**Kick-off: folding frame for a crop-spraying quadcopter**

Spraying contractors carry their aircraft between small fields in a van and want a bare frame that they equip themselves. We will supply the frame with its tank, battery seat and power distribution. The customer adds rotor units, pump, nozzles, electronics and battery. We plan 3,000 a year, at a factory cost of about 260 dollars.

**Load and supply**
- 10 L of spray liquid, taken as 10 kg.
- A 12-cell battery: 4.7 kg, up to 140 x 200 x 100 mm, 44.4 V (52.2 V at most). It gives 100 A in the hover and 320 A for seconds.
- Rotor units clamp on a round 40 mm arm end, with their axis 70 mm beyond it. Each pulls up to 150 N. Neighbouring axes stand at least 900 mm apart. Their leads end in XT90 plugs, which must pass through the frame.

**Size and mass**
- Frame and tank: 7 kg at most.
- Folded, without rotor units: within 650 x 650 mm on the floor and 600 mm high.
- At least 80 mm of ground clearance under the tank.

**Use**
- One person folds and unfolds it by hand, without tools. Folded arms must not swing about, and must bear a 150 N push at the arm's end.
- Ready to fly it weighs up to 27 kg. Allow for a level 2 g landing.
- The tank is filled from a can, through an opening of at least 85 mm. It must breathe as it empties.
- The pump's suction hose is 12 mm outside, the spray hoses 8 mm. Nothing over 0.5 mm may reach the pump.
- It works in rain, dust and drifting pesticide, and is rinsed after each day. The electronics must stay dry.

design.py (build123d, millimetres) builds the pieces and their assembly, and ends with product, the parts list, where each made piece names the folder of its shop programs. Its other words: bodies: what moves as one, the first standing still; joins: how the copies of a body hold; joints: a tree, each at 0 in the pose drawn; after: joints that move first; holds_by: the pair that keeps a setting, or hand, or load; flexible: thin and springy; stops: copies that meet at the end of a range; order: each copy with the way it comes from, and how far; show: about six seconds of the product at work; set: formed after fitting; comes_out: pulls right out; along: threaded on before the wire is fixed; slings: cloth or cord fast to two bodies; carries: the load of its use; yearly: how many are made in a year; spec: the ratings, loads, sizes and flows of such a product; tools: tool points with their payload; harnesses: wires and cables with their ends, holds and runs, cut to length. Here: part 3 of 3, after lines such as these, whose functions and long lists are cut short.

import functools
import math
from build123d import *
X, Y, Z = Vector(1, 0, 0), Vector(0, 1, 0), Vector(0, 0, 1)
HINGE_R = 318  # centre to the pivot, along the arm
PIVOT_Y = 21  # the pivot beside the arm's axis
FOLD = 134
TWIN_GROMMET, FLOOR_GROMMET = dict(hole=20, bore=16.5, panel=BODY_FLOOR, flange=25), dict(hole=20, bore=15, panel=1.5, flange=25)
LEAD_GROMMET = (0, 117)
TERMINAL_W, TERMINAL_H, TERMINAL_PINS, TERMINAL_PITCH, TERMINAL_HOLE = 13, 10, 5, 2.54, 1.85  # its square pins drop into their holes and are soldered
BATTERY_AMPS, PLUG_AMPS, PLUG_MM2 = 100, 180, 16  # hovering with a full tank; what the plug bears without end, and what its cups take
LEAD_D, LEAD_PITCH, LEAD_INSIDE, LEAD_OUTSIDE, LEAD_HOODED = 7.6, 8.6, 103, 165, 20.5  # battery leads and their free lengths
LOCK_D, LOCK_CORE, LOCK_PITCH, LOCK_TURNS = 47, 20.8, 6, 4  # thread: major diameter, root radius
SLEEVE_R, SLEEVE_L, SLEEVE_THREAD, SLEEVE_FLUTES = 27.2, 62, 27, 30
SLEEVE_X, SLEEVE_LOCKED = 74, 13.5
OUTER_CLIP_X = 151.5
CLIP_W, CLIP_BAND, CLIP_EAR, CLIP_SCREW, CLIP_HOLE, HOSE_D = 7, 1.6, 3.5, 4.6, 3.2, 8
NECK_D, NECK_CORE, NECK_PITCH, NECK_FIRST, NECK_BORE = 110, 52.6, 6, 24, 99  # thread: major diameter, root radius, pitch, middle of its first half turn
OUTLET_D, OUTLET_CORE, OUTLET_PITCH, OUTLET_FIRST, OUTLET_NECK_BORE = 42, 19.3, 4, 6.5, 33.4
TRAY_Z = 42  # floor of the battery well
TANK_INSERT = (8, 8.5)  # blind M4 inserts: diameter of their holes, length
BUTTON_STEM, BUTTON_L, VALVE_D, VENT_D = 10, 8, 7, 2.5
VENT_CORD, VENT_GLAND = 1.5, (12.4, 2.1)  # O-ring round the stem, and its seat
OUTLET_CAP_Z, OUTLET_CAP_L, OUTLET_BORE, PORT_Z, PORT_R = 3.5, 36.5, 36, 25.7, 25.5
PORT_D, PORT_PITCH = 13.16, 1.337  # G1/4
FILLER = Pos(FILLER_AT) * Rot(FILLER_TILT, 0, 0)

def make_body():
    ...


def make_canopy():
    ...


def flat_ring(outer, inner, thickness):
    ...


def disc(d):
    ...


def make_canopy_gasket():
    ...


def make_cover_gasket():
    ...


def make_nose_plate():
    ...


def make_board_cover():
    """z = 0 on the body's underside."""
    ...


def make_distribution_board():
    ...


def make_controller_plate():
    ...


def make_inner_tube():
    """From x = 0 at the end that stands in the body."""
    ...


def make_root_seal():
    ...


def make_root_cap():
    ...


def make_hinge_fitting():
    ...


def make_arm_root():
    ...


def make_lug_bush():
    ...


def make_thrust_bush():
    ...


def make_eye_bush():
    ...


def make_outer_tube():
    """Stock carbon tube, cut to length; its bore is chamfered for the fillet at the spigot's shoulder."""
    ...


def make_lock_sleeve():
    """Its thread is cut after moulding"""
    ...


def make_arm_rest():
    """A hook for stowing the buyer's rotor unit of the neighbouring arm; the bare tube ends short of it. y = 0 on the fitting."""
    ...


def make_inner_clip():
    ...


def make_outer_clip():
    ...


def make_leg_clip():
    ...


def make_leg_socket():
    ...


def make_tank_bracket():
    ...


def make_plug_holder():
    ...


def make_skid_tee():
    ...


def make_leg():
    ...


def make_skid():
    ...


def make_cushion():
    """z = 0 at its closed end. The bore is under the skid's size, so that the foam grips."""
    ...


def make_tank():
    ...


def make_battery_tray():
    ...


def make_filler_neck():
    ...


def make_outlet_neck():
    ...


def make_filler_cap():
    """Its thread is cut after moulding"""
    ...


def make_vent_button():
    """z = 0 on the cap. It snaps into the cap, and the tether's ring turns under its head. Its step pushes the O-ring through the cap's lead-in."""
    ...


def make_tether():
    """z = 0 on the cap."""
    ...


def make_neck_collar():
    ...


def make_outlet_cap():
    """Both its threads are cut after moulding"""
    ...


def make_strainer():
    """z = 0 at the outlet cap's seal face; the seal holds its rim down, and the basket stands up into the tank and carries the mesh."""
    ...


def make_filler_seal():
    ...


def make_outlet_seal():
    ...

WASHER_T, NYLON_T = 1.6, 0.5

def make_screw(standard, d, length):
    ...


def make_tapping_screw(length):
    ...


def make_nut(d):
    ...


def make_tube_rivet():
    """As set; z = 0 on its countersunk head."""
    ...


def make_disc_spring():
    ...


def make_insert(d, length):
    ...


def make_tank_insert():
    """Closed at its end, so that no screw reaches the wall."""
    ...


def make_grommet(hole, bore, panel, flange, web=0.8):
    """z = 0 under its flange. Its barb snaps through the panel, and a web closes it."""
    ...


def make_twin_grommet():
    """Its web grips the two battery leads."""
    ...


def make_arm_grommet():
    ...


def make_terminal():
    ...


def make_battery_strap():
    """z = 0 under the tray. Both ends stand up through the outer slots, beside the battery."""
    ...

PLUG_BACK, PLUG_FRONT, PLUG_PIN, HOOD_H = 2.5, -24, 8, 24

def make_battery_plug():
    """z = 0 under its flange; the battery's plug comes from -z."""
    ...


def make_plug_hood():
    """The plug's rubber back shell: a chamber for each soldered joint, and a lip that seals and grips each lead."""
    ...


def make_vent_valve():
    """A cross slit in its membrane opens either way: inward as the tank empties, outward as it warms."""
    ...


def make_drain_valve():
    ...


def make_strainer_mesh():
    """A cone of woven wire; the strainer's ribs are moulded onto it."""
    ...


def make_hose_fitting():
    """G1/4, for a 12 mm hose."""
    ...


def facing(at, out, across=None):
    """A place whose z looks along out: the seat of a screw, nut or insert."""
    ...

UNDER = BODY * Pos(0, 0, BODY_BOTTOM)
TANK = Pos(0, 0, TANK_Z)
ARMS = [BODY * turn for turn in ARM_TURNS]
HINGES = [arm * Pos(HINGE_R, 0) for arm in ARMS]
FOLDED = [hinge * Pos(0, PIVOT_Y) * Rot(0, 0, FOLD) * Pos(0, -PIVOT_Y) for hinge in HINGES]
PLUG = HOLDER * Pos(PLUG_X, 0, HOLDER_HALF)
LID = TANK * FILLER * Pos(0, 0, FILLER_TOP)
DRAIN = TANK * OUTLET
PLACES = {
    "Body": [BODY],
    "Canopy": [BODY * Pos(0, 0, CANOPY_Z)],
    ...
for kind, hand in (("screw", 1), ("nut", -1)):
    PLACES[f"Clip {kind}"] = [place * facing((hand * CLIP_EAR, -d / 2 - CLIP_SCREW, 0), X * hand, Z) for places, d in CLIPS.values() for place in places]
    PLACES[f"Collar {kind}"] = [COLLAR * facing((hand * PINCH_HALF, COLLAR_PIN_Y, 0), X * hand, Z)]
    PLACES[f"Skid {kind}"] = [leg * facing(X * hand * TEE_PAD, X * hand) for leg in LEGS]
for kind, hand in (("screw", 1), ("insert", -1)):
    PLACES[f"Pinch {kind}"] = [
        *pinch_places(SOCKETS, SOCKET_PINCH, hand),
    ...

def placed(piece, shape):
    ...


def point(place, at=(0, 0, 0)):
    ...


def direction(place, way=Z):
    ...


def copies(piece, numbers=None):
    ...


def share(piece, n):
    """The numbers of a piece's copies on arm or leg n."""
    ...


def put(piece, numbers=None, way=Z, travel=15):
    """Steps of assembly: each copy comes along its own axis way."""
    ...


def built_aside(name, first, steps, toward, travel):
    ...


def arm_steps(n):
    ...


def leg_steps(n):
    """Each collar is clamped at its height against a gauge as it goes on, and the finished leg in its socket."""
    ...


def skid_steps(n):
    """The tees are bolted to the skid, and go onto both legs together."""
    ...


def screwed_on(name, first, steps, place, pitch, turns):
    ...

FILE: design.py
def tank_steps():
    lid = put("Filler seal", way=-Z, travel=30)
    vent = [*put("Vent seal", way=-Z), *put("Vent valve", way=-Z)]  # the O-ring goes into the cap on the stem, with a film of silicone grease
    drain = [*built_aside("strainer", "Strainer mesh-1", put("Strainer", way=-Z, travel=40), direction(DRAIN, -Z), 25), *put("Outlet seal", way=-Z, travel=40), *put("Hose fitting")]
    return [
        *put("Tank insert"), *put("Filler neck"), *put("Outlet neck"), *built_aside("tray", "Battery tray-1", put("Battery strap", way=-Z, travel=130), direction(TANK), 60), *put("Tray screw"), *put("Neck collar", travel=40),
        *screwed_on("filler", "Filler cap-1", lid, LID, NECK_PITCH, FILLER_TURNS), *put("Tether", travel=45), *put("Collar screw", travel=30), *put("Collar nut"),
        *built_aside("vent", "Vent button-1", vent, direction(LID), 15),
        *screwed_on("outlet", "Outlet cap-1", drain, DRAIN, OUTLET_PITCH, OUTLET_TURNS),
    ]


def made(name, material, finish, **words):
    return {name: {"folder": name.lower().replace(" ", "_"), "material": material, "finish": finish, **words}}


def bought(size, finish, *names):
    return {name: {"bought": size, "finish": finish} for name in names}


def thread(male, d, pitch, start, end, place=Location()):
    return {"male": male, "d": d, "pitch": pitch, "from": point(place, Z * start), "to": point(place, Z * end)}


def lead_way(side):
    """Through the ribs' notch, and level toward the grommet."""
    return [point(UNDER, (side * LEAD_PITCH / 2, y, 25)) for y in (80, LEAD_GROMMET[1] - 16)]


POLES = ((1, "plus", 1), (2, "minus", -1))
FOUR = (1, 2, 3, 4)
PINCHED = [copy for piece in ("Leg socket", "Tank bracket", "Skid tee", "Plug holder") for copy in copies(piece)]
FILLER_TURNS, OUTLET_TURNS = 2.5, 2.25
ROTOR_R, ROTOR_THRUST = 708, 150
TANK_BAR = 0.06  # the liquid's own head at 2 g, and the 0.02 at which the vent opens
PLUG_NAME = f"QS10 anti-spark panel plug with back shell, 500 V, {PLUG_AMPS} A, 400 A peak, cups for {PLUG_MM2} mm2"
NYLON, BLACK, RUBBER, FOAM, ANODISED, STEEL = "PA6-GF30", "#262628 plastic", "black rubber", "black foam", "#232325 anodised", "stainless steel"
LOCK_TRAVEL = SLEEVE_LOCKED - SLEEVE_X
LOCK_HOME, LOCK_BACK = (360 * travel / LOCK_PITCH for travel in (LOCK_TRAVEL, OUTER_CLIP_X - CLIP_W / 2 - SLEEVE_X - SLEEVE_L))


if __name__ == "__main__":
    m3x8, m3x10 = make_screw("ISO7380", 3, 8), make_screw("ISO7380", 3, 10)
    assembly = Compound(children=[
        *placed("Body", make_body()),  # Body
        *placed("Canopy", make_canopy()),  # Canopy
        *placed("Canopy gasket", make_canopy_gasket()),  # Canopy gasket
        *placed("Nose plate", make_nose_plate()),  # Nose plate
        *placed("Board cover", make_board_cover()),  # Board cover
        *placed("Cover gasket", make_cover_gasket()),  # Cover gasket
        *placed("Distribution board", make_distribution_board()),  # Distribution board
        *placed("Controller plate", make_controller_plate()),  # Controller plate
        *placed("Inner tube", make_inner_tube()),  # Inner tube
        *placed("Root seal", make_root_seal()),  # Root seal
        *placed("Root cap", make_root_cap()),  # Root cap
        *placed("Hinge fitting", make_hinge_fitting()),  # Hinge fitting
        *placed("Arm rest", make_arm_rest()),  # Arm rest
        *placed("Lug bush", make_lug_bush()),  # Lug bush
        *placed("Thrust bush", make_thrust_bush()),  # Thrust bush
        *placed("Inner clip", make_inner_clip()),  # Inner clip
        *placed("Arm root", make_arm_root()),  # Arm root
        *placed("Eye bush", make_eye_bush()),  # Eye bush
        *placed("Outer tube", make_outer_tube()),  # Outer tube
        *placed("Lock sleeve", make_lock_sleeve()),  # Lock sleeve
        *placed("Outer clip", make_outer_clip()),  # Outer clip
        *placed("Leg socket", make_leg_socket()),  # Leg socket
        *placed("Leg", make_leg()),  # Leg
        *placed("Leg clip", make_leg_clip()),  # Leg clip
        *placed("Tank bracket", make_tank_bracket()),  # Tank bracket
        *placed("Plug holder", make_plug_holder()),  # Plug holder
        *placed("Skid tee", make_skid_tee()),  # Skid tee
        *placed("Skid", make_skid()),  # Skid
        *placed("Cushion", make_cushion()),  # Cushion
        *placed("Tank", make_tank()),  # Tank
        *placed("Filler neck", make_filler_neck()),  # Filler neck
        *placed("Outlet neck", make_outlet_neck()),  # Outlet neck
        *placed("Battery tray", make_battery_tray()),  # Battery tray
        *placed("Filler cap", make_filler_cap()),  # Filler cap
        *placed("Filler seal", make_filler_seal()),  # Filler seal
        *placed("Vent button", make_vent_button()),  # Vent button
        *placed("Tether", make_tether()),  # Tether
        *placed("Neck collar", make_neck_collar()),  # Neck collar
        *placed("Outlet cap", make_outlet_cap()),  # Outlet cap
        *placed("Outlet seal", make_outlet_seal()),  # Outlet seal
        *placed("Strainer", make_strainer()),  # Strainer
        *placed("Strainer mesh", make_strainer_mesh()),  # Strainer mesh
        *placed("Vent valve", make_vent_valve()),  # Vent valve
        *placed("Drain valve", make_drain_valve()),  # Drain valve
        *placed("Hose fitting", make_hose_fitting()),  # Hose fitting
        *placed("Battery strap", make_battery_strap()),  # Battery strap
        *placed("Battery plug", make_battery_plug()),  # Battery plug
        *placed("Plug hood", make_plug_hood()),  # Plug hood
        *placed("Terminal", make_terminal()),  # Terminal
        *placed("Twin grommet", make_twin_grommet()),  # Twin grommet
        *placed("Blind grommet", make_grommet(**FLOOR_GROMMET)),  # Blind grommet
        *placed("Arm grommet", make_arm_grommet()),  # Arm grommet
        *placed("Vent seal", Torus((BUTTON_STEM + VENT_CORD) / 2, VENT_CORD / 2)),  # Vent seal
        *placed("Post insert", make_insert(3, 5)),  # Post insert
        *placed("Cover insert", make_insert(3, 5)),  # Cover insert
        *placed("Nose insert", make_insert(3, 4)),  # Nose insert
        *placed("Rest insert", make_insert(3, 5)),  # Rest insert
        *placed("Socket insert", make_insert(4, 6)),  # Socket insert
        *placed("Tank insert", make_tank_insert()),  # Tank insert
        *placed("Canopy washer", flat_ring(disc(7), disc(3.2), NYLON_T)),  # Canopy washer
        *placed("Canopy screw", m3x8),  # Canopy screw
        *placed("Plate screw", m3x8),  # Plate screw
        *placed("Cover screw", m3x10),  # Cover screw
        *placed("Nose screw", make_screw("ISO7380", 3, 6)),  # Nose screw
        *placed("Root screw", m3x8),  # Root screw
        *placed("Fitting screw", m3x8),  # Fitting screw
        *placed("Rest screw", m3x10),  # Rest screw
        *placed("Skid screw", make_screw("ISO7380", 3, 30)),  # Skid screw
        *placed("Skid nut", make_nut(3)),  # Skid nut
        *placed("Clip screw", make_screw("ISO7380", 3, 12)),  # Clip screw
        *placed("Clip nut", make_nut(3)),  # Clip nut
        *placed("Pinch screw", make_screw("ISO4762", 3, 16)),  # Pinch screw

        *placed("Pinch insert", make_insert(3, 5)),  # Pinch insert
        *placed("Collar screw", make_screw("ISO4762", 3, 20)),  # Collar screw
        *placed("Collar nut", make_nut(3)),  # Collar nut
        *placed("Socket screw", make_screw("ISO7380", 4, 12)),  # Socket screw
        *placed("Tray screw", make_screw("ISO7380", 4, 8)),  # Tray screw
        *placed("Tube rivet", make_tube_rivet()),  # Tube rivet
        *placed("Pivot spring", make_disc_spring()),  # Pivot spring
        *placed("Pivot screw", make_screw("ISO7380", 6, 65)),  # Pivot screw
        *placed("Pivot nut", make_nut(6)),  # Pivot nut
        *placed("Tank washer", flat_ring(disc(18), disc(6.4), WASHER_T)),  # Tank washer
        *placed("Tank screw", make_screw("ISO4762", 6, 35)),  # Tank screw
        *placed("Tank nut", make_nut(6)),  # Tank nut
        *placed("Terminal washer", flat_ring(disc(11.8), disc(6.8), WASHER_T)),  # Terminal washer
        *placed("Terminal screw", make_screw("ISO7380", 6, 10)),  # Terminal screw
        *placed("Board screw", make_tapping_screw(9.5)),  # Board screw
        *placed("Plug screw", make_tapping_screw(9.5)),  # Plug screw
    ])

product = {
    "name": "Folding crop-sprayer quadcopter frame with 10 L tank",
    "yearly": 3000,
    "pieces": {
        **made("Body", NYLON, "#303033 plastic"),
        **made("Canopy", "ASA", "#f1f3f7 plastic"),
        **made("Canopy gasket", "foam", FOAM),
        **made("Nose plate", "ASA", BLACK),
        **made("Board cover", "ASA", BLACK),
        **made("Cover gasket", "foam", FOAM),
        **made("Distribution board", "FR4", "green"),
        **made("Controller plate", "phenolic laminate", BLACK),
        **made("Inner tube", "aluminium 6061-T6", ANODISED),
        **made("Root seal", "foam", FOAM),
        **made("Root cap", NYLON, BLACK),
        **made("Hinge fitting", NYLON, BLACK),
        **made("Arm rest", NYLON, BLACK),
        **made("Lug bush", "brass C360", "brass"),
        **made("Thrust bush", "brass C360", "brass"),
        **made("Arm root", NYLON, BLACK),
        **made("Eye bush", "brass C360", "brass"),
        **made("Lock sleeve", NYLON, BLACK),
        **made("Inner clip", "PA6", BLACK),
        **made("Outer clip", "PA6", BLACK),
        **made("Leg clip", "PA6", BLACK),
        **made("Leg socket", NYLON, BLACK),
        **made("Leg", "aluminium 6061-T6", ANODISED),
        **made("Tank bracket", NYLON, BLACK),
        **made("Plug holder", NYLON, BLACK),
        **made("Skid tee", NYLON, BLACK),
        **made("Skid", "aluminium 6061-T6", ANODISED),
        **made("Cushion", "foam", FOAM),
        **made("Tank", "HDPE", "#f4f4f2 plastic"),
        **made("Filler neck", "HDPE", "#f4f4f2 plastic"),
        **made("Outlet neck", "HDPE", "#f4f4f2 plastic"),
        **made("Battery tray", "aluminium 5052-H32", ANODISED),
        **made("Filler cap", "PP", BLACK),
        **made("Filler seal", "rubber FKM", RUBBER),
        **made("Vent button", "PP", BLACK),
        **made("Tether", "TPU", RUBBER),
        **made("Neck collar", "PP", BLACK),
        **made("Outlet cap", "PP", BLACK, threads=[thread(False, PORT_D, PORT_PITCH, PORT_R, OUTLET_BORE / 2 - 3, facing(Z * PORT_Z, -Y))]),
        **made("Outlet seal", "rubber FKM", RUBBER),
        **made("Strainer", "PP", "white plastic"),
        "Strainer mesh": {"bought": "filter mesh cone 28 x 30, woven stainless wire, 50 mesh (0.3 mm)", "material": "stainless steel 316", "finish": STEEL, "grams": 2},
        "Vent valve": {"bought": "cross-slit vent valve 7 mm, FKM, opens both ways at 0.02 bar", "material": "rubber FKM", "finish": RUBBER, "grams": 0.2},
        "Drain valve": {"bought": "duckbill drain valve 7 mm, FKM", "material": "rubber FKM", "finish": RUBBER, "grams": 0.2},
        "Hose fitting": {"bought": "push-in pneumatic fitting G1/4, 12 mm tube, straight, 10 bar", "material": "brass", "finish": "nickel", "grams": 40, "threads": [thread(True, PORT_D, PORT_PITCH, 0, -7)]},
        "Battery strap": {"bought": "hook-and-loop strap, back to back, 25 x 1.2, cut to 570", "material": "PA6", "finish": BLACK, "grams": 10},
        "Battery plug": {"bought": PLUG_NAME, "material": "PA6", "finish": "yellow plastic", "grams": 40},
        "Plug hood": {"bought": PLUG_NAME, "material": "rubber EPDM", "finish": RUBBER, "grams": 10},
        "Terminal": {"bought": "solder-in power terminal M6, 25 pins, 250 A", "material": "brass", "finish": "tin", "grams": 12, "threads": [thread(False, 6, 1, TERMINAL_H, 1)]},
        "Twin grommet": {"bought": "rubber grommet for a 20 mm hole, two 7.6 mm leads, 3 mm panel", "material": "rubber", "finish": RUBBER, "grams": 2.2, "flexible": True},
        "Blind grommet": {"bought": "rubber grommet, blind, for a 20 mm hole, 20 x 15, 1.5 mm panel", "material": "rubber", "finish": RUBBER, "grams": 2.1, "flexible": True},
        "Arm grommet": {"bought": "split rubber grommet for a 25 mm hole, skinned ways 2 x 4.4 and 3 mm, 2 mm panel", "material": "rubber", "finish": RUBBER, "grams": 3.6, "flexible": True},
        "Outer tube": {"bought": "roll-wrapped carbon fibre tube 40 x 37, 3K twill, cut to 254", "material": "carbon fibre", "finish": "#2e2e30 plastic", "grams": 71},
        "Tube rivet": {"bought": "blind rivet 3.2 x 8, countersunk, stainless steel, grip 3.5 to 5", "material": "stainless steel 304", "finish": STEEL, "grams": 0.7, "set": True},
        "Pivot spring": {"bought": "disc spring DIN 2093 A, 12.5 x 6.2 x 0.7, 660 N", "material": "stainless spring steel 301", "finish": STEEL, "grams": 0.5, "flexible": True},
        "Terminal washer": {"bought": "spring lock washer M6, DIN 127 B, 6.1 x 11.8 x 1.6", "material": "zinc steel", "finish": "zinc steel", "grams": 0.9},
        "Tank washer": {"bought": "large washer ISO7093 M6, 18 x 1.6, A2", "material": "stainless steel 304", "finish": STEEL, "grams": 2.8},
        "Tank insert": {"bought": "blind ultrasonic insert M4 x 8.5, knurl 8.6, for a hole of 8", "material": "brass", "finish": "nickel", "grams": 2.6, "threads": [thread(False, 4, 0.7, 0, 1 - TANK_INSERT[1])]},
        **bought("ORING 10x1.5", RUBBER, "Vent seal"),
        **bought("INSERT M3x4", "brass", "Nose insert"),
        **bought("INSERT M3x5", "brass", "Post insert", "Cover insert", "Rest insert", "Pinch insert"),
        **bought("INSERT M4x6", "brass", "Socket insert"),
        **bought("ISO7380 M3x6 A2 with locking patch", "blackened steel", "Nose screw"),
        **bought("ISO7380 M3x8 A2 with locking patch", "blackened steel", "Canopy screw"),
        **bought("ISO7380 M3x8 A2 with locking patch", STEEL, "Root screw", "Fitting screw", "Plate screw"),
        **bought("ISO7380 M3x10 A2 with locking patch", "blackened steel", "Cover screw", "Rest screw"),
        **bought("ISO7380 M3x12 A2", STEEL, "Clip screw"),
        **bought("ISO7380 M3x30 A2", STEEL, "Skid screw"),
        **bought("ISO4762 M3x16 A2 with locking patch", STEEL, "Pinch screw"),
        **bought("ISO4762 M3x20 A2", STEEL, "Collar screw"),
        **bought("ISO7380 M4x8 A2 with locking patch", STEEL, "Tray screw"),
        **bought("ISO7380 M4x12 A2 with locking patch", STEEL, "Socket screw"),
        **bought("ISO7380 M6x65 class 10.9", "zinc steel", "Pivot screw"),  # 150 N on the folded arm put 3.9 kN on it, and 28 MPa into the lugs
        **bought("ISO7380 M6x10 A2 with locking patch", STEEL, "Terminal screw"),
        **bought("ISO4762 M6x35 A2", STEEL, "Tank screw"),  # from below, through ear and bracket, to 2 N m; the tank drops out between the legs
        **bought("NYLON M3", "white plastic", "Canopy washer"),  # seals the screw's hole
        **bought("TAPPING 2.9x9.5", STEEL, "Board screw", "Plug screw"),
        **bought("ISO10511 M3", STEEL, "Collar nut", "Clip nut", "Skid nut"),
        **bought("ISO7040 M6", STEEL, "Pivot nut", "Tank nut"),
    },
    "bodies": {
        "frame": ["Body-1"],
        **{f"arm {n}": [f"{piece}-{n}" for piece in ("Arm root", "Eye bush", "Outer tube", "Outer clip", "Clip screw", "Clip nut")] + copies("Tube rivet", share("Tube rivet", n)) for n in FOUR},
        **{f"sleeve {n}": [f"Lock sleeve-{n}"] for n in FOUR},
        "lid": ["Filler cap-1", "Filler seal-1", "Vent seal-1", "Vent button-1", "Vent valve-1"],
        "filter": ["Outlet cap-1", "Outlet seal-1", "Strainer-1", "Strainer mesh-1", "Hose fitting-1"],
    },
    "joins": [
        *[[insert, "Body-1", "press"] for piece in ("Post insert", "Cover insert", "Nose insert", "Socket insert") for insert in copies(piece)],  # knurled and melted in
        *[[insert, PINCHED[k // 2], "press"] for k, insert in enumerate(copies("Pinch insert"))],
        *[[insert, "Tank-1", "press"] for insert in copies("Tank insert")],  # melted in with a sonotrode
        *[[copy, f"Hinge fitting-{n}", "press"] for n in FOUR for piece in ("Lug bush", "Rest insert") for copy in copies(piece, share(piece, n))],  # all knurled; the inserts are melted in
        *[[f"Eye bush-{n}", f"Arm root-{n}", "press"] for n in FOUR],
        *[[f"Outer tube-{n}", f"Arm root-{n}", "glue"] for n in FOUR],
        *[[rivet, f"Arm root-{n}", "stake"] for n in FOUR for rivet in copies("Tube rivet", share("Tube rivet", n))],
        *[[f"{kind} clip-{n}", f"{kind} tube-{n}", "clamp"] for n in FOUR for kind in ("Inner", "Outer")],
        *[[f"{piece}-{n}", f"Leg-{n}", "clamp"] for n in FOUR for piece in ("Leg socket", "Tank bracket", "Skid tee")],
        *[[f"Skid tee-{n}", f"Skid-{(n + 1) // 2}", "clamp"] for n in FOUR],
        *[[f"Root seal-{n}", f"{piece}-{n}", "press"] for n in FOUR for piece in ("Inner tube", "Root cap")],  # the cap is screwed home, and the seal's grip locks it
        *[[f"Cushion-{n}", f"Skid-{(n + 1) // 2}", "press"] for n in FOUR],
        *[[grommet, "Body-1", "snap"] for piece in ("Twin grommet", "Blind grommet", "Arm grommet") for grommet in copies(piece)],
        *[[terminal, "Distribution board-1", "solder"] for terminal in copies("Terminal")],
        ["Leg clip-1", "Leg-1", "clamp"], ["Leg clip-2", "Leg-4", "clamp"], ["Plug holder-1", "Leg-3", "clamp"], ["Neck collar-1", "Tank-1", "clamp"],
        ["Filler neck-1", "Tank-1", "weld"], ["Outlet neck-1", "Tank-1", "weld"],
        *[[strap, "Battery tray-1", "glue"] for strap in copies("Battery strap")],  # so that they can't be drawn out while the battery is away
        ["Vent valve-1", "Vent button-1", "press"], ["Vent button-1", "Filler cap-1", "snap"], ["Drain valve-1", "Board cover-1", "press"], ["Strainer-1", "Strainer mesh-1", "overmould"],
    ],
    "joints": [
        *[{"name": f"fold {n}", "type": "hinge", "on": "frame", "moves": f"arm {n}", "at": point(HINGES[n - 1], Y * PIVOT_Y), "axis": [0, 0, 1], "range": [-FOLD, 0],
           "holds_by": [f"Thrust bush-{n}", f"Arm root-{n}"]} for n in FOUR],
        *[{"name": f"lock {n}", "type": "screw", "on": f"arm {n}", "moves": f"sleeve {n}", "at": point(FOLDED[n - 1], X * SLEEVE_X), "axis": direction(FOLDED[n - 1], X),
           "pitch": LOCK_PITCH, "range": [LOCK_HOME, LOCK_BACK], "after": {f"fold {n}": -FOLD}, "comes_out": True} for n in FOUR],  # off its thread it also slides
        {"name": "filler", "type": "screw", "on": "frame", "moves": "lid", "at": point(LID), "axis": direction(LID), "pitch": NECK_PITCH, "range": [0, FILLER_TURNS * 360], "comes_out": True},
        {"name": "drain", "type": "screw", "on": "frame", "moves": "filter", "at": point(DRAIN), "axis": direction(DRAIN), "pitch": OUTLET_PITCH, "range": [0, OUTLET_TURNS * 360], "comes_out": True},
    ],
    "stops": [
        *[{"joint": f"fold {n}", "at": end, "between": [f"Arm root-{n}", f"Hinge fitting-{n}"]} for n in FOUR for end in (-FOLD, 0)],
        *[{"joint": f"lock {n}", "at": LOCK_HOME, "between": [f"Lock sleeve-{n}", f"Hinge fitting-{n}"]} for n in FOUR],
    ],
    "slings": [["Tether-1", "frame", "lid"]],  # its ring turns freely under the vent button
    "order": [
        {"put": ["Body-1"]}, *put("Post insert"), *put("Cover insert"), *put("Socket insert"), *put("Nose insert"), *put("Twin grommet", travel=70), *put("Blind grommet"), *put("Arm grommet"),
        *put("Nose plate"), *put("Nose screw"),
        *built_aside("board", "Distribution board-1", put("Terminal"), [0, 0, -1], 40), *put("Board screw"), *put("Cover gasket", way=-Z), *put("Board cover", way=-Z), *put("Cover screw"), *put("Drain valve", way=-Z),
        *[step for n in FOUR for step in arm_steps(n)],
        *[step for n in FOUR for step in leg_steps(n)], *skid_steps(1), *skid_steps(2),
        *put("Tank nut", way=-X), *built_aside("tank", "Tank-1", tank_steps(), [0, 0, -1], 330), *put("Tank washer", travel=50), *put("Tank screw", travel=80),
        *put("Terminal washer", travel=80), *put("Terminal screw", travel=80), *put("Controller plate"), *put("Plate screw"),
        *put("Canopy gasket", travel=30), *put("Canopy", travel=30), *put("Canopy washer"), *put("Canopy screw"),
    ],
    "show": [
        {"move": {f"fold {n}": -FOLD for n in FOUR}, "seconds": 2.5},
        {"move": {f"lock {n}": LOCK_HOME for n in FOUR}, "seconds": 3},
        {"move": {"filler": FILLER_TURNS * 360}, "seconds": 1.5},
    ],
    # Supply: the buyer's 12S battery (52.2 V at most) > Battery plug > battery lead > Distribution board > four XT90 for the rotor units (80 A peak each), fused XT30 for pump and avionics.
    # The rotors' rail has no fuse, which would drop the aircraft; the plug is its isolator.
    "harnesses": [{
        "name": "Battery lead",
        "after": "Tank screw-4",
        "ends": {
            **{pole: {"on": f"Terminal-{n}", "by": "ring M6", "at": point(PLACES["Terminal"][n - 1], Z * TERMINAL_H), "out": [0, 1, 0], "row": [0, 0, 1]} for n, pole, _ in POLES},
            **{f"{pole} pin": {"on": "Battery plug-1", "by": "solder", "at": point(PLUG, (-side * PLUG_PIN, 0, PLUG_BACK)), "out": direction(PLUG), "amps": PLUG_AMPS, "mm2": PLUG_MM2} for _, pole, side in POLES},
        },
        "holds": {
            **{f"{pole} seal": {"by": "Twin grommet-1", "at": point(PLACES["Twin grommet"][0], X * side * LEAD_PITCH / 2), "along": [0, 0, -1]} for _, pole, side in POLES},
            **{f"{pole} grip": {"by": "Plug hood-1", "at": point(PLUG, (-side * PLUG_PIN, 0, PLUG_BACK + HOOD_H - 2.5)), "along": direction(PLUG, -Z)} for _, pole, side in POLES},
        },
        "runs": [[pole, LEAD_INSIDE, *lead_way(side), f"{pole} seal", LEAD_OUTSIDE, f"{pole} grip", LEAD_HOODED, f"{pole} pin"] for _, pole, side in POLES],
        "wires": [["VBAT", "plus.1", "plus pin.1", f"{PLUG_MM2} mm2 silicone red", BATTERY_AMPS], ["GND", "minus.1", "minus pin.1", f"{PLUG_MM2} mm2 silicone black", BATTERY_AMPS]],
    }],
    "tools": [{"on": "Tank-1", "at": point(TANK), "payload_kg": 10}, {"on": "Battery tray-1", "at": point(TANK, Z * TRAY_Z), "payload_kg": 4.7}],
    "carries": [{"on": ["Battery tray-1"], "newtons": 46}, {"on": ["Tank-1"], "newtons": 108}],
    "spec": {
        "grams": 6130,
        "volts": 44.4,
        "loads": [
            {"on": "Hinge fitting-1", "newtons": ROTOR_THRUST, "way": [0, 0, 1], "at": point(ARMS[0], X * ROTOR_R)},  # through the locked outer arm
            {"on": "Outer tube-2", "newtons": ROTOR_THRUST, "way": [0, 0, 1], "at": point(FOLDED[1], X * (ROTOR_R - HINGE_R))},
            {"in": "Tank-1", "bar": TANK_BAR},
            *[{"in": copy, "bar": 0.01} for copy in ("Canopy-1", "Board cover-1")],  # wind and rain
        ],
        "flows": [{"of": "water", "bar": TANK_BAR, "in": point(TANK * FILLER, Z * 20), "out": point(PLACES["Hose fitting"][0], Z * 20), "bore": 8}],
    },
}
